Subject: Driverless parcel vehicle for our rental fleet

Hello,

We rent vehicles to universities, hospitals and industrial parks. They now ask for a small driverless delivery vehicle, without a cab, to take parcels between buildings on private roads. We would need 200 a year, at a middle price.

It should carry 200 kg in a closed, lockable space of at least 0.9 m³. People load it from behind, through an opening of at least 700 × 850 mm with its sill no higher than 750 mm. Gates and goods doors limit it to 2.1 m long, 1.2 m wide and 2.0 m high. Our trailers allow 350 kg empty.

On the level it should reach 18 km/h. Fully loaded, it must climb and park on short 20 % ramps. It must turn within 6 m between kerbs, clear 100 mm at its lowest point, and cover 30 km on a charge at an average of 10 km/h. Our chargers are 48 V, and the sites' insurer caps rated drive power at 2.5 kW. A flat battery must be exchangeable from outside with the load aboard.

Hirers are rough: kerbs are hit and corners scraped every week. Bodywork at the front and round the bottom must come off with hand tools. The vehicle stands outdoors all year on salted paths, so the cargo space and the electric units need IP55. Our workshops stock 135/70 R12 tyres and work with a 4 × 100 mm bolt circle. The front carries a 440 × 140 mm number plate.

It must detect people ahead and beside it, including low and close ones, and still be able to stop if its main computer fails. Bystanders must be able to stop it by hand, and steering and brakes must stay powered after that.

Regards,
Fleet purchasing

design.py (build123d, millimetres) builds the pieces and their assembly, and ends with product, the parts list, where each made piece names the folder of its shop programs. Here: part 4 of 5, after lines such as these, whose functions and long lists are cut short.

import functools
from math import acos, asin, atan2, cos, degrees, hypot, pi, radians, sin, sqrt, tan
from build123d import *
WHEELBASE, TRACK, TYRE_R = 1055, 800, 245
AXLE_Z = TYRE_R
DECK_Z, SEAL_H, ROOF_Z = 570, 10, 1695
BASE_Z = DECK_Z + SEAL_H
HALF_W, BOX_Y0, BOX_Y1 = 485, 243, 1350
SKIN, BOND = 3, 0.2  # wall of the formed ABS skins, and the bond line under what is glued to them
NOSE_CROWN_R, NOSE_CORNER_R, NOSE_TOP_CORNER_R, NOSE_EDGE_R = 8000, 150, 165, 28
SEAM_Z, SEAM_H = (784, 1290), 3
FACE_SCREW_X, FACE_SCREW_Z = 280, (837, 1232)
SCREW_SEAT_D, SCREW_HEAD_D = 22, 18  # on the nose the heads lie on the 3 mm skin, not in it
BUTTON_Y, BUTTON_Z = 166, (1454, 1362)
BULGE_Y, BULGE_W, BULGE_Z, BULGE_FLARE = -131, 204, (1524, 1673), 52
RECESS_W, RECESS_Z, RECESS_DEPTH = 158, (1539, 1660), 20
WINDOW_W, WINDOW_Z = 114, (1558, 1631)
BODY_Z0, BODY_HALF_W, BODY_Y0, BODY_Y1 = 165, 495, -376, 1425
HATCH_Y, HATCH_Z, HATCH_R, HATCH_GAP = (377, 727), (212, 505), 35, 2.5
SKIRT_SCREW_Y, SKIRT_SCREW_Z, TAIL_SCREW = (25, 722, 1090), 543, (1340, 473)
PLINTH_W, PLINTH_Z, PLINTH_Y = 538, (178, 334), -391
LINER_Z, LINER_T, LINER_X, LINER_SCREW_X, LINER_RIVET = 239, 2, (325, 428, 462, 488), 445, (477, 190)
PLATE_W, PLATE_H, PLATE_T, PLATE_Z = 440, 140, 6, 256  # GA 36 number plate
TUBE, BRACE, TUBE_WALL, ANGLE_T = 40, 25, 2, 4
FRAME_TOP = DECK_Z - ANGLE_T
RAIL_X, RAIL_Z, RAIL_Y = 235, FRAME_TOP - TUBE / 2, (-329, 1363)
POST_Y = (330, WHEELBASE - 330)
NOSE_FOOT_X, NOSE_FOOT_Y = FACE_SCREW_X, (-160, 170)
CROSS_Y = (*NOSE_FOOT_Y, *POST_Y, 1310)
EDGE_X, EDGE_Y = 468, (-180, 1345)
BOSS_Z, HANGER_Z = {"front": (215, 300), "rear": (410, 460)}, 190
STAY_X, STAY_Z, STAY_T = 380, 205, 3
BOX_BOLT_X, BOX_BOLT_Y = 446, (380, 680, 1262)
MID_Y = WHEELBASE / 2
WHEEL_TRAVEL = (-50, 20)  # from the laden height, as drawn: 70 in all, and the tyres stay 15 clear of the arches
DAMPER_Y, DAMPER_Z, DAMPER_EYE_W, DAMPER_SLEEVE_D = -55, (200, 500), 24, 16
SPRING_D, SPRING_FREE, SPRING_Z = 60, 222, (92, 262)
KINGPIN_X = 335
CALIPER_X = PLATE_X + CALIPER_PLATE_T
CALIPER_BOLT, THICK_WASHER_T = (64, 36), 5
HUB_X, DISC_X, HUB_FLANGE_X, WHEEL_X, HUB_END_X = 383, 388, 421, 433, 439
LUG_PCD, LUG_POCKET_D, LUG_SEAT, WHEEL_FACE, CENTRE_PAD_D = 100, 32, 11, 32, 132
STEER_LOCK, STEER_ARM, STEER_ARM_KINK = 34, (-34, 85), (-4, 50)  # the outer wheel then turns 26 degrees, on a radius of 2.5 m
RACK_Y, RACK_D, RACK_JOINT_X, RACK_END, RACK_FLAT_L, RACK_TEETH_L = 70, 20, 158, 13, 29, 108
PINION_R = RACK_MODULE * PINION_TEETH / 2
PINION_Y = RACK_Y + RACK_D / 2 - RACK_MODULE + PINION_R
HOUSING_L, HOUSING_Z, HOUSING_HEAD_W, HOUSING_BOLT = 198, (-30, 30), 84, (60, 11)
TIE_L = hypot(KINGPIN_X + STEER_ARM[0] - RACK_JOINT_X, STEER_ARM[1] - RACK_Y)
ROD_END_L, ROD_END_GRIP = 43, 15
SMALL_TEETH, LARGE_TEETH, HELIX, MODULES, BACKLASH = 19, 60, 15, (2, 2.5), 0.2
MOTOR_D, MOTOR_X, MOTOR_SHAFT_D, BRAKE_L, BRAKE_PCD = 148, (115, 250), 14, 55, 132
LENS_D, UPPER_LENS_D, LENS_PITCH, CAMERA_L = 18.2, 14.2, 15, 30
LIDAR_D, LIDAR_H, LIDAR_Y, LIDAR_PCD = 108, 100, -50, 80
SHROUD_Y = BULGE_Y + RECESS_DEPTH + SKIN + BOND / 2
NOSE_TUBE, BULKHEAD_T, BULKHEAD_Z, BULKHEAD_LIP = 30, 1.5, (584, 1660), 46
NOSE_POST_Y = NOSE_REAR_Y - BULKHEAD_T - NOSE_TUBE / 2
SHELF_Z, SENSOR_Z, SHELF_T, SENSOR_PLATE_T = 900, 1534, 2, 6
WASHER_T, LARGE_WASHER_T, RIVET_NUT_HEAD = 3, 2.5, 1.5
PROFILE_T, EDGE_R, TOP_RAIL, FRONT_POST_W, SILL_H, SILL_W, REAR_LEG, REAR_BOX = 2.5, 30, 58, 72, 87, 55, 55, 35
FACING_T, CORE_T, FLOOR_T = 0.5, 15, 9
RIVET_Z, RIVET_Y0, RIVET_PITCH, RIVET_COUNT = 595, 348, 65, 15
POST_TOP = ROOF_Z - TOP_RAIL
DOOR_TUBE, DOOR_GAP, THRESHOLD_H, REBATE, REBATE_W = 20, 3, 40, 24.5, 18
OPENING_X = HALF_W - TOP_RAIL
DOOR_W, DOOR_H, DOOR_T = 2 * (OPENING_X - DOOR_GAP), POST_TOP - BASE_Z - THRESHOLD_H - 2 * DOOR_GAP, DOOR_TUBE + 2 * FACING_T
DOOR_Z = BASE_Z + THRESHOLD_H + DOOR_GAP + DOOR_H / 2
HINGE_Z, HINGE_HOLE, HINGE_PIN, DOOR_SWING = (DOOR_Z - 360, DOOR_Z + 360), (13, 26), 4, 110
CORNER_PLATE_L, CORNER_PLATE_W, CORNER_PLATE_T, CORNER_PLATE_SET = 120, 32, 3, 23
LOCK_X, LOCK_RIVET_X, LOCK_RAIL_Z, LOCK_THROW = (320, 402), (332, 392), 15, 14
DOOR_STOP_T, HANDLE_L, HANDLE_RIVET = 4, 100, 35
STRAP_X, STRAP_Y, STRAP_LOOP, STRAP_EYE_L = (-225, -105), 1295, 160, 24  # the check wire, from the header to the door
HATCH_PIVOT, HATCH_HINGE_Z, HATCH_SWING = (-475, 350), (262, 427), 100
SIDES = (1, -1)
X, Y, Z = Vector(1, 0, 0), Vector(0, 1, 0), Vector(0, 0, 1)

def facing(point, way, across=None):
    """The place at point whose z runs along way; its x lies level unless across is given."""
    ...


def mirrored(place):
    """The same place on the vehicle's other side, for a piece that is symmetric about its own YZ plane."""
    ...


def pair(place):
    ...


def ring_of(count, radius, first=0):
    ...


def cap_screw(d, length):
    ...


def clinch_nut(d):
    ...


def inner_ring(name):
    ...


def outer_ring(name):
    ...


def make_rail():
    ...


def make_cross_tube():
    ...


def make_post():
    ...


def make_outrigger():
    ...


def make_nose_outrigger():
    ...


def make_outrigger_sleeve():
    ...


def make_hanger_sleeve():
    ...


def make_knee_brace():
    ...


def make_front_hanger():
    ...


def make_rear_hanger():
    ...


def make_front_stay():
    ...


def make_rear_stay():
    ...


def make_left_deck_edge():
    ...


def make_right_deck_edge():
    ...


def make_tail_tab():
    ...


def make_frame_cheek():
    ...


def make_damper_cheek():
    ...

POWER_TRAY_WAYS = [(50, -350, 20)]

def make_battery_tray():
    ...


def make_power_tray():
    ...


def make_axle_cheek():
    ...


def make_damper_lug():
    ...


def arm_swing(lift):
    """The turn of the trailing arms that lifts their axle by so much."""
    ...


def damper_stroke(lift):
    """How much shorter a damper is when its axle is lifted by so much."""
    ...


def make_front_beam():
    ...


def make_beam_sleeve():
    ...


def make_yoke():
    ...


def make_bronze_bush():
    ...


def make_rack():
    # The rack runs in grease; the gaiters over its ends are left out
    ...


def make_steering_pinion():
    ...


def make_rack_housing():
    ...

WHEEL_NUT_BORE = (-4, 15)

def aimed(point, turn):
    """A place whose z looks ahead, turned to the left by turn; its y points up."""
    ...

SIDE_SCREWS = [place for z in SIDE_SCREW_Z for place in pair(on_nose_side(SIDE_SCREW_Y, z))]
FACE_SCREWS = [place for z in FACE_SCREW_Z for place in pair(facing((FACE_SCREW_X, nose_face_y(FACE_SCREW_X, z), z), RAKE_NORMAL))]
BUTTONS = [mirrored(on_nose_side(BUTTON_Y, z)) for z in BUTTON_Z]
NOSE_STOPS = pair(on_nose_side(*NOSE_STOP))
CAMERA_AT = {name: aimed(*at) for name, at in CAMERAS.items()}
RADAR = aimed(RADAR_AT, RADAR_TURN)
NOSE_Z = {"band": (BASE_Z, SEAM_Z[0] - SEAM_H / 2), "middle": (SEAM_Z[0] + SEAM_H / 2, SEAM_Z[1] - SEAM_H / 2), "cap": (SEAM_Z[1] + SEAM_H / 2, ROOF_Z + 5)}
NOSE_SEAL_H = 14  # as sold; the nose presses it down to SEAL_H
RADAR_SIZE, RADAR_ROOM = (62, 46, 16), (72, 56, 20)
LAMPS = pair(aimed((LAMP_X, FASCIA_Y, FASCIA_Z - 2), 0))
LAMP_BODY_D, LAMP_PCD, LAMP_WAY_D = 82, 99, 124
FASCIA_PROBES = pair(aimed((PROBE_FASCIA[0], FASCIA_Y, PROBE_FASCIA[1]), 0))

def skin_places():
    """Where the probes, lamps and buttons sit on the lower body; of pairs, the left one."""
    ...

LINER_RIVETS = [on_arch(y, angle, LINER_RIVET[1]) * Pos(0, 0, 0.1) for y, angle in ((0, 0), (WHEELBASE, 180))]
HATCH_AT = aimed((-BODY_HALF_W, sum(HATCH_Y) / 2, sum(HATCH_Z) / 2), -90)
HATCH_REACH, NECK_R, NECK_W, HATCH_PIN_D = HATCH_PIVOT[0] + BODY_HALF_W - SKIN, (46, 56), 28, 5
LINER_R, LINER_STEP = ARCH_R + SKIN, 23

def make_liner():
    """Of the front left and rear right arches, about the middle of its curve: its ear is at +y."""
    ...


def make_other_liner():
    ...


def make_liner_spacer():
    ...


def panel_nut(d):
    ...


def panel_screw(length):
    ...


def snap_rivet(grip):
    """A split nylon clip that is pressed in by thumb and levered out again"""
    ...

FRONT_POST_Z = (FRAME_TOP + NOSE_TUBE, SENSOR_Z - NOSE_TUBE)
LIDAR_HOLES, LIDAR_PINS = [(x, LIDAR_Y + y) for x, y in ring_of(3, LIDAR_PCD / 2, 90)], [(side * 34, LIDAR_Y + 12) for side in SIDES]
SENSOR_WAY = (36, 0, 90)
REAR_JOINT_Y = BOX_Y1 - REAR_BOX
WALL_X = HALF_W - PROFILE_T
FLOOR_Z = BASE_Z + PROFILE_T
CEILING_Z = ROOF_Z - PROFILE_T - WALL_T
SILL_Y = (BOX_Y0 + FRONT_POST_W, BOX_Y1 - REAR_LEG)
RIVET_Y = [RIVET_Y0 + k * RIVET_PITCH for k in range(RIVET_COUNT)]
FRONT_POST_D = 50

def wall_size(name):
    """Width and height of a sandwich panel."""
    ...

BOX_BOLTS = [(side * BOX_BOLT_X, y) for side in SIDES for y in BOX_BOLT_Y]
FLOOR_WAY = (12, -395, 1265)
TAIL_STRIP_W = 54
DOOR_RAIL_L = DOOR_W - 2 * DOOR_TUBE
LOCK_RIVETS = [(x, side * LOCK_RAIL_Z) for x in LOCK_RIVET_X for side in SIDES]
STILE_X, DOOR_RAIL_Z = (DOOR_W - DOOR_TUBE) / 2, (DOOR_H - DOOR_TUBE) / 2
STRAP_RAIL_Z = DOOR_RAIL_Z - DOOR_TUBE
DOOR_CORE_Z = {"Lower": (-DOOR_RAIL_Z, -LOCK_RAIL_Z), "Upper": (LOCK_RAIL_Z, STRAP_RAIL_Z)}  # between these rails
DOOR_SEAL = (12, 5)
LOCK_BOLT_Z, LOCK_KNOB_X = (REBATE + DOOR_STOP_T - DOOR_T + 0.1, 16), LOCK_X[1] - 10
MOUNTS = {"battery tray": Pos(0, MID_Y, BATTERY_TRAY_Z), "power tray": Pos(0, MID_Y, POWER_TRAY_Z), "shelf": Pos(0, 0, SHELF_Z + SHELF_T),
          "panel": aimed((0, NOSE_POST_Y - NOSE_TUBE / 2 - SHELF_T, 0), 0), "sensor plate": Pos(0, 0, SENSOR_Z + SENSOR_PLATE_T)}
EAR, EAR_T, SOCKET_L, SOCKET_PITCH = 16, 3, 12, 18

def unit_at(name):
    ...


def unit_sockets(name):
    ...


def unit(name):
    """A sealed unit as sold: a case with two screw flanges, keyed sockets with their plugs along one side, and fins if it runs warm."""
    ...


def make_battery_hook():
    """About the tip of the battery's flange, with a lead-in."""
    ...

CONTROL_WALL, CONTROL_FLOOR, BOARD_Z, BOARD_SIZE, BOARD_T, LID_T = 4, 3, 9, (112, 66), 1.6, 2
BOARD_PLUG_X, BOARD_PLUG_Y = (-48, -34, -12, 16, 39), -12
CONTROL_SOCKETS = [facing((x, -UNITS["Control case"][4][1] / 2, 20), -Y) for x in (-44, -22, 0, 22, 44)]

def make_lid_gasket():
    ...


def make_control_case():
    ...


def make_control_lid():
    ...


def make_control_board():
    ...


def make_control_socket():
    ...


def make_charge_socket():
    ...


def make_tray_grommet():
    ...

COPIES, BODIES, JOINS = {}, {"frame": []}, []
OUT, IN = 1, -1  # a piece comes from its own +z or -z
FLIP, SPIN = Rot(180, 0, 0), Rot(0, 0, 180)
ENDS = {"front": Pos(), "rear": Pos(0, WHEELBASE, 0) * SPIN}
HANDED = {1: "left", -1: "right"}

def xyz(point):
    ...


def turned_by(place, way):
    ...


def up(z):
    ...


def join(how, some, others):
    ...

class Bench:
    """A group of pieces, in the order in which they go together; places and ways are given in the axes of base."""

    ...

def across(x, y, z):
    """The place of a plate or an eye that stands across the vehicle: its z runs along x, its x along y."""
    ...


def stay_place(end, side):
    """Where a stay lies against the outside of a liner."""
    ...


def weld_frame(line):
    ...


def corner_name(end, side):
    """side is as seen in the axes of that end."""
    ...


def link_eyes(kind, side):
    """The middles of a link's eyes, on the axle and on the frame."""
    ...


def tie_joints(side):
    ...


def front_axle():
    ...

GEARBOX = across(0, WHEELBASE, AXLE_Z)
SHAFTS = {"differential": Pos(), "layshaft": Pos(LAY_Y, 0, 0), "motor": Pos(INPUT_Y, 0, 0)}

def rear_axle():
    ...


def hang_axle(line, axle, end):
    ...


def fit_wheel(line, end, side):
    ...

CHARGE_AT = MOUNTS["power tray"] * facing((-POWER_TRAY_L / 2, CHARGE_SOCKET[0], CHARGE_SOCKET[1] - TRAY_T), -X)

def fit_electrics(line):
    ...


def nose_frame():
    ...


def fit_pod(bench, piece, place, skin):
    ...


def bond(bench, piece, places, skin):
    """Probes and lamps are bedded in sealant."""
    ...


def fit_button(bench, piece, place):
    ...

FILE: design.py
def nose_skin(name):
    bench = Bench(f"nose {name}")
    skin = bench.put({"band": "Nose band", "middle": "Nose panel", "cap": "Nose cap"}[name], Pos())
    if name == "band":
        bench.put("Nose seal", up(BASE_Z - NOSE_SEAL_H), -Z, glue=skin)
        bench.put("Lower seam strip", up(SEAM_Z[0] - SEAM_H / 2), Z, glue=skin)
        for hand, place in zip(("Left", "Right"), pair(RADAR)):
            pod = bench.put(f"{hand} radar pod", place, glue=skin)
            bench.put("Radar", place * up(-RADAR_ROOM[2]), glue=pod)
            bench.put("Radar lid", place, glue=pod)
    if name == "middle":
        for place in NOSE_STOPS:
            fit_button(bench, "Stop button", place)
    if name == "cap":
        bench.put("Upper seam strip", up(SEAM_Z[1] - SEAM_H / 2), -Z, glue=skin)
        fit_pod(bench, "Middle pod", CAMERA_AT["middle"], skin)
        for kind in ("upper", "outer"):
            for hand, place in zip(("Left", "Right"), pair(CAMERA_AT[kind])):
                fit_pod(bench, f"{hand} {kind} pod", place, skin)
        bench.put("Lidar brow", aimed((0, BULGE_Y + RECESS_DEPTH, WINDOW_Z[1] + 1), 0), glue=skin)
        bench.put("Lidar shroud", aimed((0, SHROUD_Y, sum(WINDOW_Z) / 2), 180), glue=skin)
        for place in BUTTONS:
            fit_button(bench, "Panel button", place)
    return bench


def fit_nose_skins(line):
    line.put("Rubber washer", [place * up(-SKIN - WASHER_T) for place in FACE_SCREWS], travel=10)
    for name in ("band", "cap", "middle"):
        group, (low, high) = nose_skin(name), NOSE_Z[name]
        line.take(group, -Y, 650)
        for length, places in ((10, SIDE_SCREWS), (20, [place * up(SCREW_HEAD_D / 2 * FACE_SCREW_X / NOSE_CROWN_R) for place in FACE_SCREWS])):
            line.screws(6, length, [place for place in places if low < place.position.Z < high], "Panel screw")


def boss_places(end):
    y, way = (RAIL_Y[0], -Y) if end == "front" else (RAIL_Y[1], Y)
    return [facing((side * RAIL_X, y, z), way) for side in SIDES for z in BOSS_Z[end]]


def cup_place(side, y, z):
    return facing((side * EDGE_X, y, z), side * X)


def front_bumper():
    bench, face, at = Bench("front bumper"), Bench("fascia"), skin_places()
    skin = bench.put("Front bumper", Pos())
    bench.put("Bumper boss", boss_places("front"), IN, glue=skin)
    bond(bench, "Probe", pair(at["corner probe"]), skin)
    bond(bench, "Marker", pair(at["marker"]), skin)
    bench.put("Number plate", aimed((0, PLINTH_Y, PLATE_Z), 0), glue=skin)
    fascia = face.put("Fascia", Pos(), glue=skin)
    for place in LAMPS:
        face.unit([("Headlamp", place, None), ("Lamp optic", place, None)], OUT)
        face.screws(4, 8, [place * Pos(*spot, -SKIN) * FLIP for spot in ring_of(3, LAMP_PCD / 2, 90)])
    bond(face, "Probe", FASCIA_PROBES, fascia)
    face.put("Fascia visor", CAMERA_AT["fascia"], glue=fascia)
    face.put("Camera", CAMERA_AT["fascia"], IN, glue=fascia)
    bench.take(face, -Y)
    return bench


def rear_bumper():
    bench, at = Bench("rear bumper"), skin_places()
    skin = bench.put("Rear bumper", Pos())
    bench.put("Bumper boss", boss_places("rear"), IN, glue=skin)
    bond(bench, "Probe", pair(at["tail probe"]), skin)
    bond(bench, "Tail lamp", pair(at["tail lamp"]), skin)
    bond(bench, "Probe", [place for left in at["back probes"] for place in pair(left)], skin)
    bond(bench, "Fascia visor", [at["back camera"]], skin)
    bench.put("Camera", at["back camera"], IN, glue=skin)
    fit_button(bench, "Stop button", at["stop"])
    for side in SIDES:
        bench.put(f"{HANDED[side].title()} tail lip", Pos(), -side * X, glue=skin)
        bench.put("Screw cup", cup_place(side, *TAIL_SCREW), glue=skin)
    return bench


LATCH_AT = facing((SKIN - BODY_HALF_W, HATCH_Y[1] + 2, sum(HATCH_Z) / 2), X, Y)

def skirt(side):
    hand = HANDED[side].title()
    bench, handed = Bench(f"{HANDED[side]} skirt"), (lambda place: place) if side > 0 else mirrored
    skin = bench.put(f"{hand} skirt", Pos())
    bond(bench, "Probe", [handed(place) for place in skin_places()["side probes"]], skin)
    fit_pod(bench, f"{hand} tail pod", handed(CAMERA_AT["tail"]), skin)
    bench.put("Short screw cup", cup_place(side, SKIRT_SCREW_Y[0], SKIRT_SCREW_Z), glue=skin)
    bench.put("Screw cup", [cup_place(side, y, SKIRT_SCREW_Z) for y in SKIRT_SCREW_Y[1:]], glue=skin)
    if side < 0:
        pivots = [Pos(*HATCH_PIVOT, z) for z in HATCH_HINGE_Z]
        blocks = bench.put("Hinge block", pivots, X, glue=skin)
        bench.put("Push latch", LATCH_AT, glue=skin)
        hatch = bench.put("Hatch", HATCH_AT * up(-SKIN), body="hatch")
        bench.put("Gooseneck", pivots, X, body="hatch", glue=hatch)
        bench.put("Striker", LATCH_AT * Pos(-22, 0, 0), -Y, body="hatch", glue=hatch)
        for place, fork in zip(pivots, blocks):
            bench.put("Spring pin", place * up(NECK_W + 6), travel=46, press=fork)
    return bench


def fit_liners(line):
    for base in ENDS.values():
        for side, piece in zip(SIDES, ("Liner", "Other liner")):
            top = base * Pos(side * LINER_SCREW_X, 0, LINER_Z + LINER_R)
            line.put("Liner spacer", top * up(LINER_T), -Z)
            line.put(piece, base * up(LINER_Z), -Z, 420)
            line.screws(6, 25, [top * FLIP * up(0.1)], "Panel screw")  # like the skirts' screws it holds only a panel, in 4 mm of tapped steel
    for end in ENDS:
        for n, side in enumerate(SIDES):
            line.put(f"Snap rivet for {LINER_T + STAY_T} mm", stay_place(end, side) * up(-LINER_T) * FLIP, travel=14, snap=f"{end.title()} stay-{n + 1}")


def fit_lower_body(line):
    line.take(front_bumper(), -Y, 220)
    line.screws(6, 40, [place * up(-BRACE) * FLIP for place in boss_places("front")])
    line.take(rear_bumper(), Y, 220)
    for place in boss_places("rear"):
        line.put("Screw M6x40", place * up(-BRACE) * FLIP, [-42 * Y, (-120 - place.position.X) * X, -500 * Z])
    for side in SIDES:
        line.take(skirt(side), side * X, 120)
        seats = [cup_place(side, y, z) * up(4) for y, z in (*((y, SKIRT_SCREW_Z) for y in SKIRT_SCREW_Y), TAIL_SCREW)]
        line.put("Washer M6", seats, travel=25)
        line.screws(6, 10, [place * up(1.6) for place in seats])
    for left, liners in zip(LINER_RIVETS, (("Liner-1", "Other liner-1"), ("Other liner-2", "Liner-2"))):
        for place, liner in zip(pair(left), liners):
            line.put(f"Snap rivet for {SKIN + LINER_T + 0.4} mm", place, travel=14, snap=liner)


def sandwich(name, place, layers, way):
    """A bonded panel: the layers (piece, thickness) lie from place along its z, or against it."""
    bench, z, names = Bench(name), 0, []
    for piece, thickness in layers:
        names.append(bench.put(piece, place * up(z if way > 0 else -z - thickness), way, 30, glue=names[-1:]))
        z += thickness
    return bench, names[0]


HINGE_X = -OPENING_X + DOOR_GAP / 2
HINGES = [aimed((HINGE_X, BOX_Y1, z), 180) for z in HINGE_Z]
LOCK_AT = aimed((0, BOX_Y1 - DOOR_T, DOOR_Z), 0)


STRAP_EYES = [facing((STRAP_X[0], STRAP_Y, POST_TOP - REBATE_W), -Z, (-3, 4, 0)), LOCK_AT * Pos(STRAP_X[1], STRAP_RAIL_Z) * SPIN]


def door():
    bench, y = Bench("door", "door"), BOX_Y1 - DOOR_T / 2
    stile = lambda side: facing((side * STILE_X, y, DOOR_Z + DOOR_H / 2), -Z, -X)
    rail = lambda z: facing((-DOOR_RAIL_L / 2, y, DOOR_Z + z), X, -Z)
    tubes = [bench.put("Hinge stile", stile(-1))]
    for piece, z in (("Door rail", DOOR_RAIL_Z), ("Lock rail", LOCK_RAIL_Z)):
        tubes += bench.put(piece, [rail(side * z) for side in SIDES], X, weld=tubes[0])
    tubes.append(bench.put("Strap rail", rail(STRAP_RAIL_Z), -Z, weld=tubes[0]))
    tubes.append(bench.put("Lock stile", stile(1), X, weld=tubes[1:]))
    lining = bench.put("Door lining", LOCK_AT * up(-FACING_T), glue=tubes)
    cores = [bench.put(f"{name} door core", LOCK_AT * Pos(0, sum(span) / 2, FACING_T - DOOR_T), IN, glue=lining) for name, span in DOOR_CORE_Z.items()]
    bench.put("Door facing", aimed((0, BOX_Y1 - FACING_T, DOOR_Z), 180), glue=tubes + cores)
    handle = aimed((STILE_X, BOX_Y1, DOOR_Z), 180)
    bench.put("Door handle", handle)
    bench.put("Strap eye", STRAP_EYES[1])
    bench.rivets(2 + FACING_T + TUBE_WALL, [*(handle * Pos(0, side * HANDLE_RIVET, 2) for side in SIDES), STRAP_EYES[1] * up(2)], kind="Steel rivet")
    for place in HINGES:
        bench.unit([("Door leaf", place, None), ("Post leaf", place, "frame")], OUT)
        bench.rivets(2 + FACING_T + TUBE_WALL, [place * Pos(-HINGE_HOLE[0], way * HINGE_HOLE[1], 2) for way in SIDES], kind="Steel rivet")
    return bench


def cargo_box():
    bench = Bench("cargo box")
    sill = bench.put("Threshold", facing((-OPENING_X, BOX_Y1, BASE_Z), X, Z))
    jambs = {1: bench.put("Lock post", facing((HALF_W, BOX_Y1, BASE_Z), Z, -X), X, weld=sill), -1: bench.put("Hinge post", facing((-HALF_W, BOX_Y1, POST_TOP), -Z, X), -X, weld=sill)}
    knees = [bench.put("Corner plate", facing((side * (HALF_W - CORNER_PLATE_SET), REAR_JOINT_Y, ROOF_Z - CORNER_PLATE_SET), -Y, -X if side > 0 else -Z), weld=jamb) for side, jamb in jambs.items()]
    lintel = bench.put("Rear header", facing((OPENING_X, BOX_Y1, ROOF_Z), -X, -Z), Y, weld=knees)
    lip = REBATE_W / 2
    edges = [("Upright", facing((side * (OPENING_X - lip), BOX_Y1 - REBATE, DOOR_Z), Z), jambs[side]) for side in SIDES]
    edges += [("Level", facing((0, BOX_Y1 - REBATE, z), X, -Z), bar) for z, bar in ((BASE_Z + THRESHOLD_H + lip, sill), (POST_TOP - lip, lintel))]
    stops = [bench.put(f"{kind} door stop", place * Pos(0, -DOOR_STOP_T / 2), Y, weld=bar) for kind, place, bar in edges]
    bench.put("Strap lug", Pos(STRAP_EYES[0].position), -Y, weld=stops[-1])
    bench.put("Strap eye", STRAP_EYES[0])
    bench.rivets(2 + DOOR_STOP_T, [STRAP_EYES[0] * up(2)], kind="Steel rivet")
    for (kind, place, _), stop in zip(edges, stops):
        bench.put(f"{kind} door seal", place * Pos(0, DOOR_SEAL[1] / 2), Y, glue=stop)
    bench.take(door(), Y)
    bench.rivets(2 + PROFILE_T, [place * Pos(HINGE_HOLE[0], way * HINGE_HOLE[1], 2) for place in HINGES for way in SIDES], kind="Steel rivet")
    bench.unit([("Lock case", LOCK_AT, "door"), ("Lock bolt", LOCK_AT, "lock bolt")], OUT)
    bench.rivets(3 + FACING_T + TUBE_WALL, [LOCK_AT * Pos(*at, 3) for at in LOCK_RIVETS], "door", "Steel rivet")
    middle_y, walls, sills = (BOX_Y0 + PROFILE_T + REAR_JOINT_Y) / 2, {}, []
    for side in SIDES:
        hand = HANDED[side]
        group, walls[side] = sandwich(f"{hand} wall", across(side * WALL_X, middle_y, FLOOR_Z + wall_size("side")[1] / 2), (("Side facing", FACING_T), ("Side core", CORE_T), ("Side lining", FACING_T)), -side)
        sills.append(group.put(f"{hand.title()} sill", facing((side * HALF_W, SILL_Y[side < 0], BASE_Z), side * Y, -side * X), side * X, glue=walls[side]))
        group.rivets(PROFILE_T + FACING_T, [facing((side * HALF_W, y, RIVET_Z), side * X) for y in RIVET_Y])
        bench.take(group, -Y)
        join("glue", walls[side], jambs[side])
    floor = bench.put("Floor", up(FLOOR_Z), -Y, 1100, glue=[*sills, sill])
    bench.put("Floor grommet", Pos(*FLOOR_WAY[1:], FLOOR_Z + FLOOR_T), travel=20, press=floor)
    bench.put("Box sleeve", [Pos(*at, DECK_Z) for at in BOX_BOLTS])
    bench.put("Large washer", [Pos(*at, FLOOR_Z + FLOOR_T) for at in BOX_BOLTS])
    bench.screws(10, 40, [Pos(*at, FLOOR_Z + FLOOR_T + LARGE_WASHER_T) for at in BOX_BOLTS], "Bolt")
    layers = lambda name: ((f"{name} facing", FACING_T), (f"{name} core", CORE_T), (f"{name} facing", FACING_T))
    group, front = sandwich("front wall", aimed((0, BOX_Y0 + PROFILE_T, (FLOOR_Z + CEILING_Z) / 2), 0), layers("Front"), -1)
    group.put("Front sill", facing((FRONT_POST_D - HALF_W, BOX_Y0, BASE_Z), X, Y), -Y, glue=[front, floor])
    bench.take(group, -Y)
    for side in SIDES:
        bench.put("Front box post", facing((side * HALF_W, BOX_Y0, POST_TOP if side > 0 else BASE_Z), -side * Z, -side * X), -Y, 90, glue=[front, walls[side]])
    group, roof = sandwich("roof", Pos(0, middle_y, ROOF_Z - PROFILE_T), layers("Roof"), -1)
    bench.take(group, [-30 * Y, 100 * Z])
    join("glue", roof, lintel)
    bench.put("Front header", facing((OPENING_X, BOX_Y0, ROOF_Z), -X, Y), Z, 80, glue=[roof, front])
    for side in SIDES:
        bench.put("Top rail", facing((side * HALF_W, REAR_JOINT_Y if side > 0 else BOX_Y0, ROOF_Z), -side * Y, -side * X), Z, 80, glue=[roof, walls[side]])
        bench.put("Corner cap", facing((side * HALF_W, REAR_JOINT_Y, ROOF_Z), Y, -Z if side > 0 else X), Z, 80, glue=[jambs[side], lintel])
    return bench


def build():
    line = Bench("vehicle")
    weld_frame(line)
    fit_electrics(line)
    fit_liners(line)
    hang_axle(line, front_axle(), "front")
    hang_axle(line, rear_axle(), "rear")
    line.take(nose_frame(), Z)
    line.bolts(10, 85, NOSE_TUBE + TUBE, [Pos(side * NOSE_FOOT_X, y, FRONT_POST_Z[0]) for side in SIDES for y in NOSE_FOOT_Y])
    for side in SIDES:
        line.put("Floor pad", facing((side * RAIL_X, POST_Y[0] - TUBE / 2, (FRAME_TOP + FLOOR_Z) / 2), Y), Z, glue=f"Rail-{1 + (side < 0)}")
    line.put("Tail strip", Pos(0, CROSS_Y[-1] + TAIL_STRIP_W / 2, FRAME_TOP), glue=f"Cross tube-{len(COPIES['Cross tube'])}")
    line.put("Deck strip", [up(DECK_Z), up(BASE_Z) * Rot(0, 180, 0)], Z)
    line.take(cargo_box(), Z)
    for side in SIDES:
        line.put("Lock nut M10", [Pos(side * BOX_BOLT_X, y, FRAME_TOP) * FLIP for y in BOX_BOLT_Y], [-45 * Z, 80 * side * X])
    fit_lower_body(line)
    fit_nose_skins(line)
    for end in ENDS:
        for side in SIDES:
            fit_wheel(line, end, side)
    return line.steps


# ======================================================================== Materials, bought parts and motion

WHITE, BLACK, WHITE_PLASTIC, BLACK_PLASTIC, ZINC = "white paint", "black paint", "white plastic", "black plastic", "zinc steel"
PITCH = {3: 0.5, 4: 0.7, 5: 0.8, 6: 1, 8: 1.25, 10: 1.5, 12: 1.75, 16: 2}


def made(material, finish, *names, **more):
    return {name: {"folder": name.lower().replace(" ", "_"), "material": material, "finish": finish, **more} for name in names}


def bought(what, material, finish, threads=None, **grams):
    """The parts of a unit as sold, each with its mass; threads belong to the first."""
    parts = {name.replace("_", " "): {"bought": what, "material": material, "finish": finish, "grams": mass} for name, mass in grams.items()}
    if threads:
        next(iter(parts.values()))["threads"] = threads
    return parts


def thread(d, start, way, length, male=False, pitch=None):
    return {"male": male, "d": d, "pitch": pitch or PITCH[d], "from": xyz(start), "to": xyz(Vector(start) + way * length)}


def standard(name):
    """The catalogue entry of a fastener or bearing, by its name."""
    kind, _, size = name.rpartition(" ")
    norm = {"Screw": "ISO4762", "Bolt": "ISO4017", "Lock nut": "ISO7040", "Thin nut": "ISO4035", "Washer": "ISO7089", "Dowel": "ISO2338", "Clinch nut": "CLINCH"}.get(kind)
    if norm:
        return {"bought": f"{norm} {size}"}
    if kind == "Key":
        width, length = map(int, size.split("x"))
        return {"bought": f"parallel key DIN 6885 A {width} x {min(width, 7)} x {length}", "material": "steel C45", "finish": "steel", "grams": round(width * min(width, 7) * length / 135)}
    if kind == "Panel screw":
        length = int(size.split("x")[1])
        return {"bought": f"wafer head socket screw {size}, 18 head, white", "material": "stainless steel 304", "finish": WHITE, "grams": 6, "threads": [thread(6, (0, 0, 0), -Z, length, True)]}
    if name.startswith("Snap rivet"):
        return {"bought": "split nylon snap rivet, a clip for a 4 mm hole", "material": "PA6", "finish": BLACK_PLASTIC, "grams": 0.3, "flexible": True}
    if "rivet for" in name.lower():
        grip = float(name.split()[-2])
        what, material, finish = {"Rivet": (f"blind rivet ISO 15977 4 x {8 if grip <= 5 else 10}", "aluminium AlMg3.5", WHITE),
                                  "Steel": (f"blind rivet ISO 15983 4 x {8 if grip <= 4.5 else 10}", "stainless steel 304", "stainless steel")}[name.split()[0]]
        return {"bought": what, "material": material, "finish": finish, "grams": 1, "set": True}
    return {"bought": f"BEARING {name.split()[1]}"}  # outside the gear case they are the sealed kind, 2RS


def catalogue():
    steel, tube, sheet, plastic = "mild steel S235", "aluminium 6063-T6", "aluminium 5052-H32", "PC-ABS"
    table = {
        **made(steel, BLACK, "Rail", "Cross tube", "Post", "Outrigger", "Nose outrigger", "Outrigger sleeve", "Hanger sleeve", "Beam sleeve", "Battery hook", "Knee brace", "Front hanger", "Rear hanger", "Front stay", "Rear stay", "Left deck edge", "Right deck edge", "Tail tab", "Frame cheek", "Damper cheek",
               "Battery tray", "Power tray", "Trailing arm", "Lateral rod", "Link eye", "Axle cheek", "Damper lug", "Front beam", "Axle tube", "Axle flange", "Bearing carrier", "Caliper plate"),
        **made("structural steel S355", BLACK, "Yoke"),
        **made("steel C45", BLACK, "Knuckle"),
        **made("steel C45", ZINC, "Tie rod"),
        **made("steel C45", BLACK, "Front hub", "Rear hub", threads=[thread(12, (x, y, HUB_FLANGE_X), Z, WHEEL_X - HUB_FLANGE_X) for x, y in ring_of(4, LUG_PCD / 2)]),
        **made("alloy steel 42CrMo4", "steel", "Stub axle", "Kingpin", "Rack"),
        **made("case-hardening steel 16MnCr5", "steel", "Steering pinion", "Input pinion", "Layshaft", "Lay wheel", "Ring gear"),
        **made("hardened shaft steel", "steel", "Half shaft"),
        **made("free-cutting steel 11SMnPb30", ZINC, "Bush sleeve", "Box sleeve", "Hub spacer", "Thick washer", "Shaft collar", "Shaft spacer", "End washer"),
        **made("stainless steel 420", "steel", "Brake disc"),
        **made("phosphor bronze", "bronze", "Bronze bush"),
        **made("aluminium A356", "aluminium", "Motor case", "Cover case"),
        **made("aluminium A356", "aluminium", "Wheel", inside=BLACK),
        **made("aluminium 6061-T6", "aluminium", "Rack housing", "Control case", "Hub cap", "Liner spacer"),
        **made("aluminium 6061-T6", BLACK, "Sensor plate"),
        **made(sheet, BLACK, "Bulkhead"),
        **made(tube, "aluminium", "Runner", "Runner sleeve", "Top runner sleeve", "Top runner", "Shelf bearer", "Rear nose post", "Front nose post", "Nose tie"),
        **made(tube, WHITE, "Top rail", "Front header", "Front box post", "Left sill", "Right sill", "Front sill", "Lock post", "Hinge post", "Rear header", "Threshold",
               "Upright door stop", "Level door stop", "Hinge stile", "Lock stile", "Door rail", "Lock rail", "Strap rail"),
        **made(sheet, "aluminium", "Shelf", "Equipment panel", "Control lid"),
        **made(sheet, WHITE, "Corner plate", "Strap lug", "Side facing", "Side lining", "Front facing", "Roof facing", "Door facing", "Door lining"),
        **made("foam", "light grey plastic", "Side core", "Front core", "Roof core", "Lower door core", "Upper door core"),
        **made("foam", "black rubber", "Lid gasket"),
        **made("plywood", "plywood", "Floor"),
        **made("steel DC01", ZINC, "Striker"),
        **made("ABS", WHITE, "Nose band", "Nose panel", "Nose cap", "Front bumper", "Rear bumper", "Left skirt", "Right skirt", "Hatch", "Number plate"),
        **made("ABS", WHITE_PLASTIC, "Screw cup", "Short screw cup", "Bumper boss"),
        **made("ABS", "#2a2a2c plastic", "Fascia"),
        **made("PP", BLACK_PLASTIC, "Liner", "Other liner"),
        **made("ASA", WHITE, "Middle pod", "Left upper pod", "Right upper pod", "Left outer pod", "Right outer pod", "Left tail pod", "Right tail pod", "Left radar pod", "Right radar pod",
               "Radar lid", "Lidar brow", "Left tail lip", "Right tail lip", "Corner cap"),
        **made("ASA", BLACK_PLASTIC, "Fascia visor", "Lidar shroud", "Gooseneck", "Hinge block"),
        **made("rubber EPDM", "black rubber", "Deck strip", "Tail strip", "Floor pad", "Rubber washer"),
        **made("FR4", "green", "Control board"),
        **bought("tubeless tyre 135/70 R12", "rubber", "black rubber", Tyre=4300),
        **bought("snap-in tyre valve TR438 for an 8.8 mm hole", "rubber EPDM", "black rubber", Valve=6),
        **bought("flanged polyurethane half bush 18 x 34 x 21", "TPU", BLACK_PLASTIC, Pivot_bush=17),
        **bought(f"coil-over damper, 280 to 350 between bushed eyes, with bump stop and spring {SPRING_FREE} free, 13 N/mm", "steel C45", "dark grey paint", Front_damper_body=950, Front_damper_rod=420, Front_coil_spring=400, Front_damper_sleeve=24),
        **bought(f"coil-over damper, 280 to 350 between bushed eyes, with bump stop and spring {SPRING_FREE} free, 22 N/mm", "steel C45", "dark grey paint", Rear_damper_body=950, Rear_damper_rod=420, Rear_coil_spring=580, Rear_damper_sleeve=24),
        **bought("hydraulic brake caliper, 32 piston, with pads", "aluminium A356", BLACK, [thread(8, (CALIPER_BOLT[0], way * CALIPER_BOLT[1], CALIPER_X), Z, 18) for way in SIDES], Caliper=900),
        **bought("thrust needle bearing AXK 2035 with washers", "bearing steel 100Cr6", "steel", Thrust_bearing=16),
        **bought("rod end PHS 10, female M10", "steel C45", ZINC, [thread(10, (ROD_END_L, 0, 0), -X, 20)], Rod_end=62, Rod_end_ball=14),
        **bought("worm gear servo motor with driver 48 V 460 W 22 N m", "aluminium A380", "dark grey paint", Steering_servo=3400, Servo_output=160),
        **bought("absolute magnetic angle sensor 5 V, CAN", plastic, BLACK_PLASTIC, Angle_sensor=45),
        **bought("bevel differential gearbox 400 N m", "ductile iron", "steel", Differential=2300, Side_gear=240),
        **bought("ball bearing 6007, 35 x 62 x 14", "bearing steel 100Cr6", "steel", Bearing_6007_inner_ring=55, Bearing_6007_outer_ring=100),
        **bought("rotary shaft seal 25 x 40 x 7, type A", "rubber NBR", "black rubber", Shaft_seal=12),
        **bought("screw plug DIN 908 M12 x 1.5 with sealing ring", "steel C45", ZINC, [thread(12, (0, 0, 0), -Z, 12, True, 1.5)], Drain_plug=11),
        **bought("breather plug M12 x 1.5 with sealing ring", "brass C360", "brass", [thread(12, (0, 0, 0), -Z, 12, True, 1.5)], Filler_plug=11),
        **bought("permanent-magnet motor 48 V 2.5 kW with shaft seal, steel brake face, encoder and thermistor", "aluminium A380", "dark grey paint",
                 [thread(6, (x, y, MOTOR_X[1]), -Z, 14) for x, y in ring_of(3, BRAKE_PCD / 2)], Motor_stator=8600, Motor_rotor=3900),
        **bought("spring-applied holding brake 46 N m 12 V 40 W with hand release", "mild steel S235", "blackened steel", Parking_brake=3900, Brake_rotor=500),
        **bought("16-beam lidar 12 V 12 W, Ethernet", "aluminium 6061-T6", "#141416 paint", [thread(5, (x, y - LIDAR_Y, 0), Z, 10) for x, y in LIDAR_HOLES], Lidar=870),
        **bought("twin-lens camera 12 V 2 W, coaxial", plastic, "#141416 plastic", Camera=30),
        **bought("corner radar 77 GHz 12 V 4 W, CAN", plastic, BLACK_PLASTIC, Radar=80),
        **bought("ultrasonic probe 12 V", plastic, "#3a3a3c plastic", Probe=15),
        **bought("LED headlamp 12 V 20 W with ring light", "aluminium A380", "#55565a paint", [thread(4, (x, y, 0), Z, 6) for x, y in ring_of(3, LAMP_PCD / 2, 90)], Headlamp=380, Lamp_optic=70),
        **bought("LED side marker and indicator 12 V 2 W", "PC", "#f0561c plastic", Marker=25),
        **bought("LED tail and brake lamp 12 V 4 W", "PC", "#b01418 plastic", Tail_lamp=80),
        **bought("emergency stop button 22 mm, two break contacts", plastic, "#d01818 plastic", [thread(22, (0, 0, 0), -Z, 14, True, 1)], Stop_button=60),
        **bought("panel push button 22 mm", "stainless steel 304", "stainless steel", [thread(22, (0, 0, 0), -Z, 14, True, 1)], Panel_button=40),
        **bought("panel nut M22 x 1", "brass C360", "nickel", [thread(22, (0, 0, 0), Z, 4, pitch=1)], Button_nut=6),
        **bought("charging socket 60 V 30 A", plastic, BLACK_PLASTIC, [thread(28, (0, 0, 0), -Z, 12, True, 1.5)], Charge_socket=60),
        **bought("panel nut M28 x 1.5", "brass C360", "nickel", [thread(28, (0, 0, 0), Z, 4, pitch=1.5)], Socket_nut=9),
        **bought("keyed circular socket with M12 x 1 nut, 7 poles of 5 A, IP67", "brass C360", "nickel", [thread(12, (0, 0, 0), -Z, 9, True, 1)], Control_socket=12),
        **bought("panel nut M12 x 1", "brass C360", "nickel", [thread(12, (0, 0, 0), Z, 4, pitch=1)], Control_nut=3),
        **bought("stop hinge 80 x 48, opens 110 degrees", "stainless steel 304", "stainless steel", Post_leaf=50, Door_leaf=42),
        **bought("geared-motor slam lock 12 V 8 W 40 N with return spring and inside release", "zinc", ZINC, Lock_case=160, Lock_bolt=35),
        **bought("ledge handle 100 x 24", tube, WHITE, Door_handle=42),
        **bought("swaged eye for 3 mm wire rope", "stainless steel 304", "stainless steel", Strap_eye=5),
        **bought("large washer ISO 7093 M10", "mild steel S235", ZINC, Large_washer=12),
        **bought("slotted spring pin ISO 8752 5 x 40, heavy duty, 17.54 kN", "spring steel", "blackened steel", Spring_pin=3.7),
        **bought("diamond locating pin, hardened, head 4 x 6, shank 3 p6 x 6", "tool steel O1", "steel", Diamond_pin=1),
        **bought("rubber grommet for a 50 mm hole, 1.5 mm panel", "rubber EPDM", "black rubber", Tray_grommet=6),
        **bought("rubber grommet for a 36 mm hole, 6 mm panel", "rubber EPDM", "black rubber", Mast_grommet=5),
        **bought("sealing grommet for a 12 mm hole, 9 mm panel, 4 mm cable", "rubber EPDM", "black rubber", Floor_grommet=2),
        **bought("magnetic push latch", plastic, BLACK_PLASTIC, Push_latch=18),
        **bought("self-adhesive hollow EPDM foam seal 12 x 5, 30 N a metre", "foam", "black rubber", Upright_door_seal=9, Level_door_seal=7),
        **bought("self-adhesive EPDM foam strip 14 x 8", "foam", "black rubber", Nose_seal=35),
        **bought("self-adhesive EPDM strip 3 x 3", "rubber EPDM", "black rubber", Lower_seam_strip=19, Upper_seam_strip=17),
        **bought("blind rivet nut M6, flat head, sheet 0.5-3, steel", "mild steel S235", ZINC, [thread(6, (0, 0, -4.5), -Z, 6.5)], Rivet_nut=4),
        **bought("lithium iron phosphate battery 48 V 52 Ah with management board, thermistors and protection", "mild steel S235", "dark grey paint", Battery=28000),
        **bought("contactor and fuse box 48 V 150 A with isolator and precharge", plastic, BLACK_PLASTIC, Contactor_box=1200),
        **bought("electro-hydraulic brake actuator 12 V 200 W with reservoir", "aluminium A380", "aluminium", Brake_actuator=2800),
        **bought("fuse box 12 V, 8 ways", plastic, BLACK_PLASTIC, Fuse_box=250),
        **bought("motor controller 48 V 150 A", "aluminium A380", "aluminium", Motor_controller=2100),
        **bought("DC-DC converter 48 V to 12 V 600 W", "aluminium A380", "aluminium", Converter=1100),
        **bought("backup battery 12 V 5 Ah with protection and thermistor", plastic, BLACK_PLASTIC, Backup_battery=950),
        **bought("fanless vehicle computer 12 V 90 W", "aluminium 6063-T6", "dark grey paint", Main_computer=3600),
        **bought("fanless backup computer 12 V 25 W", "aluminium 6063-T6", "dark grey paint", Backup_computer=1100),
        **bought("satellite and inertial positioning unit 12 V 4 W", "aluminium 6061-T6", "aluminium", Inertial_unit=350),
        **bought("network switch 12 V 6 W", "steel DC01", "dark grey paint", Network_switch=550),
        **bought("security gateway with 5G modem 12 V 8 W", "steel DC01", "dark grey paint", Gateway=420),
        **bought("data recorder 12 V 5 W", "steel DC01", "dark grey paint", Recorder=280),
        **bought("positioning antenna", plastic, WHITE_PLASTIC, Left_antenna=110, Right_antenna=110),
        **bought("wheel stud M12 x 35, class 10.9", "alloy steel 42CrMo4", ZINC, [thread(12, (0, 0, 0), -Z, 35, True)], Wheel_stud=27),
        **bought("grease nipple DIN 71412 A M6", "free-cutting steel 11SMnPb30", ZINC, [thread(6, (0, 0, 0), -Z, 5.5, True)], Grease_nipple=3),
        **bought("closed wheel nut M12, 60 degree cone seat, 19 across flats, class 10", "steel C45", "chrome", [thread(12, (0, 0, WHEEL_NUT_BORE[0]), Z, WHEEL_NUT_BORE[1] - WHEEL_NUT_BORE[0])], Wheel_nut=36),
        "Sensor magnet": {"bought": "MAGNET 6x3"},  # the kind that is magnetised across its diameter
    }
    table["Lamp optic"].update(material="PC", finish=WHITE_PLASTIC)
    table["Rivet nut"]["set"] = True
    return table


def pieces():
    table = catalogue()
    return {name: table.get(name) or standard(name) for name in COPIES}


def pieces_by_folder():
    return {entry["folder"]: (name, entry) for name, entry in catalogue().items() if "folder" in entry}


def knuckle_turn(shift):
    """How far the left knuckle turns to the left when the rack has moved to the right by shift."""
    reach = Vector(RACK_JOINT_X - shift - KINGPIN_X, RACK_Y)
    arm = hypot(*STEER_ARM)
    return degrees(atan2(reach.Y, reach.X) - acos((arm**2 + reach.length**2 - TIE_L**2) / (2 * arm * reach.length)) - atan2(STEER_ARM[1], STEER_ARM[0]))


RACK_TRAVEL = min((tenths / 10 for tenths in range(440)), key=lambda shift: abs(knuckle_turn(shift) - STEER_LOCK))
PINION_RANGE, STAGE_RATIO = round(degrees(RACK_TRAVEL / PINION_R)), LARGE_TEETH / SMALL_TEETH
MOTOR_TORQUE, MOTOR_RPM, GEAR_EFFICIENCY = (10.8, 31), 2200, 0.92  # N m at the rated 2.5 kW, and at the controller's 150 A


def joint(name, on, at, axis, kind="hinge", moves=None, **more):
    return {"name": name, "type": kind, "on": on, "moves": moves or name, "at": xyz(at), "axis": xyz(axis), **more}


def loop(first, second, at, axis):
    return {"between": [first, second], "at": xyz(at), "axis": xyz(axis)}


def mechanism():
    joints, loops, stops, springs = [], [], [], []
    for end, base in ENDS.items():
        at, axle, axis = (lambda point: (base * Pos(point)).position), f"{end} axle", turned_by(base, -X)
        for n, side in enumerate(SIDES):
            name = corner_name(end, side)
            for kind in ("arm", "rod"):
                near, far = map(at, link_eyes(kind, side))
                if kind == "arm" and side > 0:
                    swing = [round(arm_swing(lift), 2) for lift in WHEEL_TRAVEL]
                    joints += [joint(f"{end} suspension", "frame", far, axis, moves=f"{name} arm", range=swing), joint(axle, f"{name} arm", near, axis)]
                    stops += [{"joint": f"{end} suspension", "at": angle, "between": [f"{end.title()} damper rod-1", f"{end.title()} damper body-1"]} for angle in swing]
                else:
                    joints.append(joint(f"{name} {kind}", "frame", far, axis))
                    loops.append(loop(f"{name} {kind}", axle, near, axis))
            foot, head = (at((side * RAIL_X, DAMPER_Y, z)) for z in DAMPER_Z)
            stroke = [round(damper_stroke(lift), 1) for lift in WHEEL_TRAVEL]
            joints += [joint(f"{name} damper rod", "frame", head, axis), joint(f"{name} damper", f"{name} damper rod", foot + Z * 125, Z, "slide", range=stroke)]
            loops.append(loop(f"{name} damper", axle, foot, axis))
            springs.append({"copy": f"{end.title()} coil spring-{n + 1}", "from": [f"{name} damper", xyz(foot + Z * SPRING_Z[0])], "to": [f"{name} damper rod", xyz(foot + Z * SPRING_Z[1])]})
    joints += [joint("steering", "front axle", (0, PINION_Y, AXLE_Z), -Z, moves="pinion", range=[-PINION_RANGE, PINION_RANGE]),
               joint("rack", "front axle", (0, RACK_Y, AXLE_Z), -X, "slide", range=[-RACK_TRAVEL - 0.5, RACK_TRAVEL + 0.5])]
    for side, hand in HANDED.items():
        inner, outer = tie_joints(side)
        lock = sorted(round(side * knuckle_turn(way * (RACK_TRAVEL + 0.5)), 1) for way in SIDES)
        joints += [joint(f"{hand} kingpin", "front axle", (side * KINGPIN_X, 0, AXLE_Z), Z, moves=f"{hand} knuckle", range=lock), joint(f"{hand} tie rod", "rack", inner, Z),
                   joint(f"front {hand} wheel", f"{hand} knuckle", (side * TRACK / 2, 0, AXLE_Z), X), joint(f"rear {hand} wheel", "rear axle", (side * TRACK / 2, WHEELBASE, AXLE_Z), X)]
        loops.append(loop(f"{hand} tie rod", f"{hand} knuckle", outer, Z))
    joints += [joint("drive" if name == "differential" else name, "rear axle", (GEARBOX * place).position, X, moves=name) for name, place in SHAFTS.items()]
    joints += [joint("lock bolt", "door", (LOCK_AT * Pos(LOCK_X[1] - 10, 0, sum(LOCK_BOLT_Z) / 2)).position, -X, "slide", range=[0, LOCK_THROW]),
               joint("door", "frame", (HINGE_X, BOX_Y1 + HINGE_PIN, DOOR_Z), Z, range=[0, DOOR_SWING], after={"lock bolt": LOCK_THROW}, holds_by="hand"),  # it also slams shut over the bolt's bevel
               joint("hatch", "frame", (*HATCH_PIVOT, sum(HATCH_Z) / 2), Z, range=[0, HATCH_SWING], holds_by="hand")]  # shut, the magnetic latch holds it
    return {"joints": joints, "loops": loops, "stops": stops, "springs": springs}


# ======================================================================== Cables and hoses

TRUNK_X, TRUNK_Z, AISLE_Y = 196, 508, MID_Y - 5
POWER, SIGNAL = "orange plastic", "black rubber"


def lead(place, reach=25, body="frame"):
    """The end of a cable: where it leaves its terminal, and the first corner."""
    return [(body, place.position), (body, (place * up(reach)).position)]


def socket(name, k, reach=25):
    places = CONTROL_SOCKETS if name == "Control case" else unit_sockets(name)
    return lead(unit_at(name) * places[k] * up(SOCKET_L), reach)


def back_of(place, depth, reach=20):
    return lead(place * up(-depth) * FLIP, reach)


def cable(d, finish, start, *way):
    """A cable from one lead over corners to another. A corner is a point, (body, point), or a dict of the coordinates that change."""
    points = list(start)
    for corner in way[:-1]:
        last = points[-1][1]
        if isinstance(corner, dict):
            corner = tuple(corner.get(axis, value) for axis, value in zip("xyz", last))
        points.append((corner[0], Vector(corner[1])) if isinstance(corner[0], str) else ("frame", Vector(corner)))
    points += way[-1][::-1]
    points = [point for point, before in zip(points, [None] + points) if before is None or (point[1] - before[1]).length > 0.5]
    runs = [b[1] - a[1] for a, b in zip(points, points[1:])]
    through = [[points[0][0], xyz(points[0][1]), xyz(runs[0].normalized())]]
    for k, ((body, corner), before, after) in enumerate(zip(points[1:], runs, runs[1:])):
        cut = min(6 * d, before.length * (0.9 if k == 0 else 0.48), after.length * (0.9 if k == len(runs) - 2 else 0.48))
        through += [[body, xyz(corner + way * run.normalized() * cut), xyz(run.normalized())] for way, run in ((-1, before), (1, after))]
    return {"d": d, "finish": finish, "through": through + [[points[-1][0], xyz(points[-1][1]), xyz(runs[-1].normalized())]]}


def above(end, z):
    """The corner over a lead's first corner."""
    return tuple(end[1][1])[:2] + (z,)


def bridge(d, finish, start, end, z):
    """A cable that rises from one socket, crosses at a height and drops to another."""
    return cable(d, finish, start, above(start, z), above(end, z), end)


def tray_cables():
    box, controller, fuses, board = (functools.partial(socket, name) for name in ("Contactor box", "Motor controller", "Fuse box", "Control case"))
    way = MOUNTS["power tray"] * Pos(*POWER_TRAY_WAYS[0][1:])
    runs = []
    for k, (x, y) in enumerate(((-9, -6), (4, 8))):
        start, end = socket("Battery", k, 50), box(7 - k, 40)
        runs.append(cable(9, POWER, start, (way.position.X + x, way.position.Y + y, 320), {"z": 480 - 12 * k}, above(end, 480 - 12 * k), end))
    runs += [bridge(9, POWER, box(1 - k, 36), controller(k, 36), 480 + 12 * k) for k in range(2)]
    runs += [bridge(6, POWER, box(2, 45), socket("Converter", 0, 45), 504), bridge(8, POWER, back_of(CHARGE_AT, 26, 60), box(4, 60), 470)]
    runs += [bridge(10, SIGNAL, socket("Converter", 1, 42), fuses(4, 70), 490), bridge(8, SIGNAL, socket("Backup battery", 0, 45), fuses(0, 50), 500)]
    runs += [bridge(5, SIGNAL, fuses(3, 50), board(0), 448), bridge(6, SIGNAL, fuses(2, 50), socket("Brake actuator", 0, 50), 470)]
    runs += [bridge(4, SIGNAL, board(4), socket("Brake actuator", 1), 445), bridge(4, SIGNAL, board(4), controller(6), 452), bridge(4, SIGNAL, board(4), box(5, 22), 462)]
    for place, x in zip(CONTROL_SOCKETS, BOARD_PLUG_X):  # inside the control case, from each socket to its header
        plug = unit_at("Control case") * Pos(x, BOARD_PLUG_Y, BOARD_Z + BOARD_T)
        runs.append(cable(3, SIGNAL, back_of(unit_at("Control case") * place, 9, 8), lead(plug, 11)))
    end = board(4)
    return runs + [cable(4, SIGNAL, socket("Battery", 2, 60), (way.position.X + 10, way.position.Y - 8, 330), {"z": 440}, above(end, 440), end)]


def axle_cables():
    runs, motor = [], GEARBOX * SHAFTS["motor"]
    on_motor = lambda x, z: lead(motor * facing((x, MOTOR_D / 2 + 26, z), Y), 60, "rear axle")
    for k, (d, finish) in enumerate(((9, POWER), (9, POWER), (9, POWER), (5, SIGNAL))):
        start, end = socket("Motor controller", 2 + k, 40), on_motor(0, MOTOR_X[0] + 19 + 14 * k)
        runs.append(cable(d, finish, start, above(start, TRUNK_Z - 8), {"y": 800}, (end[1][1].X - 60, 1000, TRUNK_Z - 8), (end[1][1].X - 30, 1150, TRUNK_Z - 20), end))
    start = socket("Control case", 3, 60)
    brake = lead(motor * facing((-30, 67.6, MOTOR_X[1] + 40), (-30, 67.6, 0)), 50, "rear axle")
    runs.append(cable(4, SIGNAL, start, above(start, TRUNK_Z), (TRUNK_X, 640, TRUNK_Z), {"y": 1170}, (250, 1180, 470), brake))
    servo = Pos(0, PINION_Y, AXLE_Z + HOUSING_Z[0])
    ends = [(6, POWER, socket("Contactor box", 3, 28), lead(servo * facing((110, 5, -44), Y), 50, "front axle"), 20), (4, SIGNAL, socket("Control case", 4), lead(servo * facing((90, 5, -44), Y), 50, "front axle"), 5),
            (4, SIGNAL, socket("Control case", 4), lead(Pos(0, PINION_Y, AXLE_Z + HOUSING_Z[1] + 16), 50, "front axle"), -10)]
    for d, finish, start, end, x in ends:
        runs.append(cable(d, finish, start, above(start, TRUNK_Z), (x, 420, TRUNK_Z), {"y": 250}, (x, 200, 330 if x > 0 else 420), *([(x + 15, 210, 200)] if x > 0 else []), end))
    for k, (end, side) in enumerate((end, side) for end in ENDS for side in SIDES):
        y, start = WHEELBASE * (end == "rear"), socket("Brake actuator", 2 + k, 34)
        body = f"{HANDED[side]} knuckle" if end == "front" else "rear axle"
        port = lead(facing((side * (CALIPER_X - 12), y - 96, AXLE_Z), (-side * 0.8, -0.3, 0.5)), 40, body)
        x = side * (TRUNK_X - 12)
        runs.append(cable(6, SIGNAL, start, above(start, TRUNK_Z - 10), (x, AISLE_Y, TRUNK_Z - 10), {"y": y - 150}, (side * 205, y - 150, 400), port))
    return runs


def chain(d, ends, *between):
    """A bus that runs from each lead to the next; between gives the corners of each stretch."""
    return [cable(d, SIGNAL, a, *corners_between, b) for a, b, corners_between in zip(ends, ends[1:], between)]


def body_cables():
    at, runs = skin_places(), []
    for k, side in enumerate(SIDES):
        hand = lambda place: pair(place)[k]
        probe = lambda place, reach=18: back_of(hand(place), 22 - BOND, reach)
        front, middle, rear = at["side probes"]
        start, x = socket("Control case", 2, 30 + 12 * k), side * TRUNK_X
        lamp = back_of(LAMPS[k], 48, 30)
        runs.append(cable(5, SIGNAL, start, above(start, TRUNK_Z + 8), (x, AISLE_Y - 20, TRUNK_Z + 8), {"y": -270}, (side * 270, -275, 480), lamp))
        runs += chain(3, [back_of(FASCIA_PROBES[k], 22 - BOND, 30), lamp, probe(at["corner probe"]), back_of(hand(at["marker"]), 16 - BOND, 18), probe(front, 6)],
                      [(side * 190, -280, 470), (side * 270, -280, 450)], [(side * 370, -300, 470)], [], [(side * 455, -215, 512)])
        start, tail = socket("Control case", 3, 30 + 12 * k), back_of(hand(at["tail lamp"]), 16 - BOND)
        runs.append(cable(3, SIGNAL, start, above(start, TRUNK_Z + 8), (side * 445, AISLE_Y, TRUNK_Z + 8), (side * 445, 400, TRUNK_Z), probe(middle)))
        runs.append(cable(3, SIGNAL, start, above(start, TRUNK_Z + 8), (side * 445, AISLE_Y + 20, TRUNK_Z + 8), (side * 445, 770, TRUNK_Z), probe(rear, 4)))
        runs.append(cable(5, SIGNAL, start, above(start, TRUNK_Z + 8), (x, AISLE_Y + 40, TRUNK_Z + 8), {"y": 1385}, tail))
        runs.append(cable(3, SIGNAL, tail, (side * 400, 1385, 490), probe(at["tail probe"])))
        runs += chain(3, [tail, *map(probe, at["back probes"])], [], [(side * 235, 1385, 375)])  # under the bumper's bosses
    start = socket("Control case", 1, 55)
    runs.append(cable(5, SIGNAL, start, above(start, TRUNK_Z + 8), (0, 700, TRUNK_Z + 8), {"y": 1250}, back_of(at["stop"], 47, 40)))
    start = socket("Control case", 1, 20)
    runs += chain(5, [start, *(back_of(place, 47, 25) for place in NOSE_STOPS)],
                  [above(start, TRUNK_Z), (172, 440, TRUNK_Z), {"y": 60}, {"z": 620}, (350, 20, 780)], [(330, -150, 985), {"x": -330}])
    hinge, lock = (-OPENING_X + 40, BOX_Y1 - 70), lead(LOCK_AT * facing((LOCK_X[0], 0, 12), -X), 30, "door")
    start = socket("Control case", 3, 48)
    return runs + [cable(4, SIGNAL, start, above(start, TRUNK_Z), (-TRUNK_X + 24, 640, TRUNK_Z), {"y": FLOOR_WAY[2]}, (FLOOR_WAY[1], FLOOR_WAY[2], TRUNK_Z + 8), {"z": DOOR_Z - 250}, (*hinge, DOOR_Z - 130),
                         ("door", (-OPENING_X + 90, BOX_Y1 - DOOR_T - 12, DOOR_Z)), lock)]


def check_wire():
    """It hangs in a loop, and is taut just before the door's hinges meet their stops."""
    start, end = (lead(place * facing((STRAP_EYE_L, 0, 3), X), 14, body) for place, body in zip(STRAP_EYES, ("frame", "door")))
    low = DOOR_Z + STRAP_RAIL_Z - STRAP_LOOP
    return [cable(3, "stainless steel", start, above(start, low), ("door", above(end, low)), end)]

def nose_cables():
    computer, backup, switch = (functools.partial(socket, name) for name in ("Main computer", "Backup computer", "Network switch"))
    runs, way = [], SENSOR_WAY[1:]

    def from_below(d, start, k, *corners_before):
        end = computer(k, 118)
        return cable(d, SIGNAL, start, *corners_before, above(end, 660), end)

    def from_above(start, k, *corners_before):
        end = computer(k, 40)
        return cable(3, SIGNAL, start, *corners_before, above(end, 1020), end)

    for d, start, k, x in ((8, socket("Fuse box", 1, 75), 15, 150), (5, socket("Control case", 1, 42), 14, 135)):
        runs.append(from_below(d, start, k, above(start, TRUNK_Z), (x, 440, TRUNK_Z), {"y": 60}, {"z": 620}))
    for d, start, end, x in ((5, socket("Fuse box", 1, 62), backup(0, 80), 96), (4, socket("Control case", 1, 30), backup(1, 80), 108), (5, socket("Fuse box", 1, 50), switch(5, 90), 120)):  # behind the shelf
        runs.append(cable(d, SIGNAL, start, above(start, TRUNK_Z), (x, 440, TRUNK_Z), {"y": 60}, {"z": 620}, (end[1][1].X, NOSE_POST_Y, 820), {"z": 930}, end))
    runs.append(from_below(3, back_of(CAMERA_AT["fascia"], CAMERA_L), 7, (0, -250, 500), {"z": 620}))
    runs.append(from_below(3, back_of(skin_places()["back camera"], CAMERA_L), 8, (-148, 1370, 450), {"z": 516}, {"y": 40}, {"z": 620}))
    for k, side in enumerate(SIDES):
        runs.append(from_below(4, back_of(pair(RADAR)[k], RADAR_ROOM[2], 105), (13, 0)[k], (side * 330, -180, 660)))
        runs.append(from_below(3, back_of(pair(CAMERA_AT["tail"])[k], CAMERA_L, 62), (12, 1)[k], (side * 400, 1275, 512), (side * 160, 1275, 516), {"y": 40}, {"z": 620}))
        runs.append(from_above(back_of(pair(CAMERA_AT["outer"])[k], CAMERA_L, 70), (10, 4)[k], (side * 350, -60, 1380), (side * 200, -70, 1300)))
        runs.append(from_above(back_of(pair(CAMERA_AT["upper"])[k], CAMERA_L, 60), (9, 5)[k], (side * 120, 20, 1620), (way[0] + side * 8, way[1], 1590), {"z": 1400}))
        runs.append(from_above(back_of(BUTTONS[k], 34), 2 + k, (-330, 120, BUTTON_Z[k] - 40), (-200, 60, 1250)))
        end = socket("Inertial unit", 2 - 2 * k, 40)
        runs.append(cable(3, SIGNAL, socket(f"{HANDED[side].title()} antenna", 0), (side * 60, 105, 1575), (way[0] + side * 5, way[1] + 9, 1570), {"z": 1400}, above(end, 1000), end))
    runs.append(from_above(back_of(CAMERA_AT["middle"], CAMERA_L, 40), 6))
    below = lambda end: (end[1][1].X, 110, end[1][1].Z)
    hang = lambda start, end: cable(5, SIGNAL, start, below(start), below(end), end)
    runs += [hang(switch(0), backup(2)), hang(switch(4), socket("Gateway", 1)), hang(socket("Gateway", 0), socket("Recorder", 0))]
    for k, end in ((1, computer(11, 40)), (3, socket("Inertial unit", 1, 40))):
        runs.append(cable(5, SIGNAL, switch(k, 40), above(end, switch(k, 40)[1][1].Z), end))
    lidar = lead(facing((0, LIDAR_Y + 64, SENSOR_Z + SENSOR_PLATE_T + 8), (0, 1, 0.5)), 50)
    return runs + [cable(5, SIGNAL, lidar, (way[0], way[1] - 6, 1575), {"z": 1440}, below(switch(2)), switch(2))]


def copies(name, piece):
    return [place * piece for place in COPIES[name]]


if __name__ == "__main__":
    order = build()
    assembly = Compound(children=[
        *copies("Post", make_post()),  # Post
        *copies("Cross tube", make_cross_tube()),  # Cross tube
        *copies("Battery tray", make_battery_tray()),  # Battery tray
        *copies("Clinch nut M5", clinch_nut(5)),  # Clinch nut M5
        *copies("Battery hook", make_battery_hook()),  # Battery hook
        *copies("Power tray", make_power_tray()),  # Power tray
        *copies("Rail", make_rail()),  # Rail
        *copies("Nose outrigger", make_nose_outrigger()),  # Nose outrigger
        *copies("Outrigger", make_outrigger()),  # Outrigger
        *copies("Outrigger sleeve", make_outrigger_sleeve()),  # Outrigger sleeve
        *copies("Knee brace", make_knee_brace()),  # Knee brace
        *copies("Front hanger", make_front_hanger()),  # Front hanger
        *copies("Hanger sleeve", make_hanger_sleeve()),  # Hanger sleeve
        *copies("Front stay", make_front_stay()),  # Front stay
        *copies("Rear hanger", make_rear_hanger()),  # Rear hanger
        *copies("Rear stay", make_rear_stay()),  # Rear stay
        *copies("Left deck edge", make_left_deck_edge()),  # Left deck edge
        *copies("Tail tab", make_tail_tab()),  # Tail tab
        *copies("Frame cheek", make_frame_cheek()),  # Frame cheek
        *copies("Damper cheek", make_damper_cheek()),  # Damper cheek
        *copies("Right deck edge", make_right_deck_edge()),  # Right deck edge
        *copies("Tray grommet", make_tray_grommet()),  # Tray grommet
        *copies("Charge socket", make_charge_socket()),  # Charge socket
        *copies("Socket nut", panel_nut(28)),  # Socket nut
        *copies("Contactor box", unit("Contactor box")),  # Contactor box
        *copies("Screw M5x8", cap_screw(5, 8)),  # Screw M5x8
        *copies("Brake actuator", unit("Brake actuator")),  # Brake actuator
        *copies("Fuse box", unit("Fuse box")),  # Fuse box
        *copies("Backup battery", unit("Backup battery")),  # Backup battery
        *copies("Motor controller", unit("Motor controller")),  # Motor controller
        *copies("Converter", unit("Converter")),  # Converter
        *copies("Control case", make_control_case()),  # Control case
        *copies("Control socket", make_control_socket()),  # Control socket
        *copies("Control nut", panel_nut(12)),  # Control nut
        *copies("Control board", make_control_board()),  # Control board
        *copies("Screw M3x8", cap_screw(3, 8)),  # Screw M3x8
        *copies("Lid gasket", make_lid_gasket()),  # Lid gasket
        *copies("Control lid", make_control_lid()),  # Control lid
        *copies("Screw M4x10", cap_screw(4, 10)),  # Screw M4x10
        *copies("Battery", unit("Battery")),  # Battery
        *copies("Liner spacer", make_liner_spacer()),  # Liner spacer
        *copies("Liner", make_liner()),  # Liner
        *copies("Panel screw M6x25", panel_screw(25)),  # Panel screw M6x25
        *copies("Other liner", make_other_liner()),  # Other liner
        *copies("Snap rivet for 5 mm", snap_rivet(5)),  # Snap rivet for 5 mm
        *copies("Front beam", make_front_beam()),  # Front beam
        *copies("Beam sleeve", make_beam_sleeve()),  # Beam sleeve
        *copies("Yoke", make_yoke()),  # Yoke
        *copies("Axle cheek", make_axle_cheek()),  # Axle cheek
        *copies("Damper lug", make_damper_lug()),  # Damper lug
        *copies("Rack housing", make_rack_housing()),  # Rack housing
        *copies("Bronze bush", make_bronze_bush()),  # Bronze bush
        *copies("Rack", make_rack()),  # Rack
        *copies("Steering pinion", make_steering_pinion()),  # Steering pinion
        *copies("Bearing 6004 inner ring", inner_ring("6004")),  # Bearing 6004 inner ring
        *copies("Bearing 6004 outer ring", outer_ring("6004")),  # Bearing 6004 outer ring
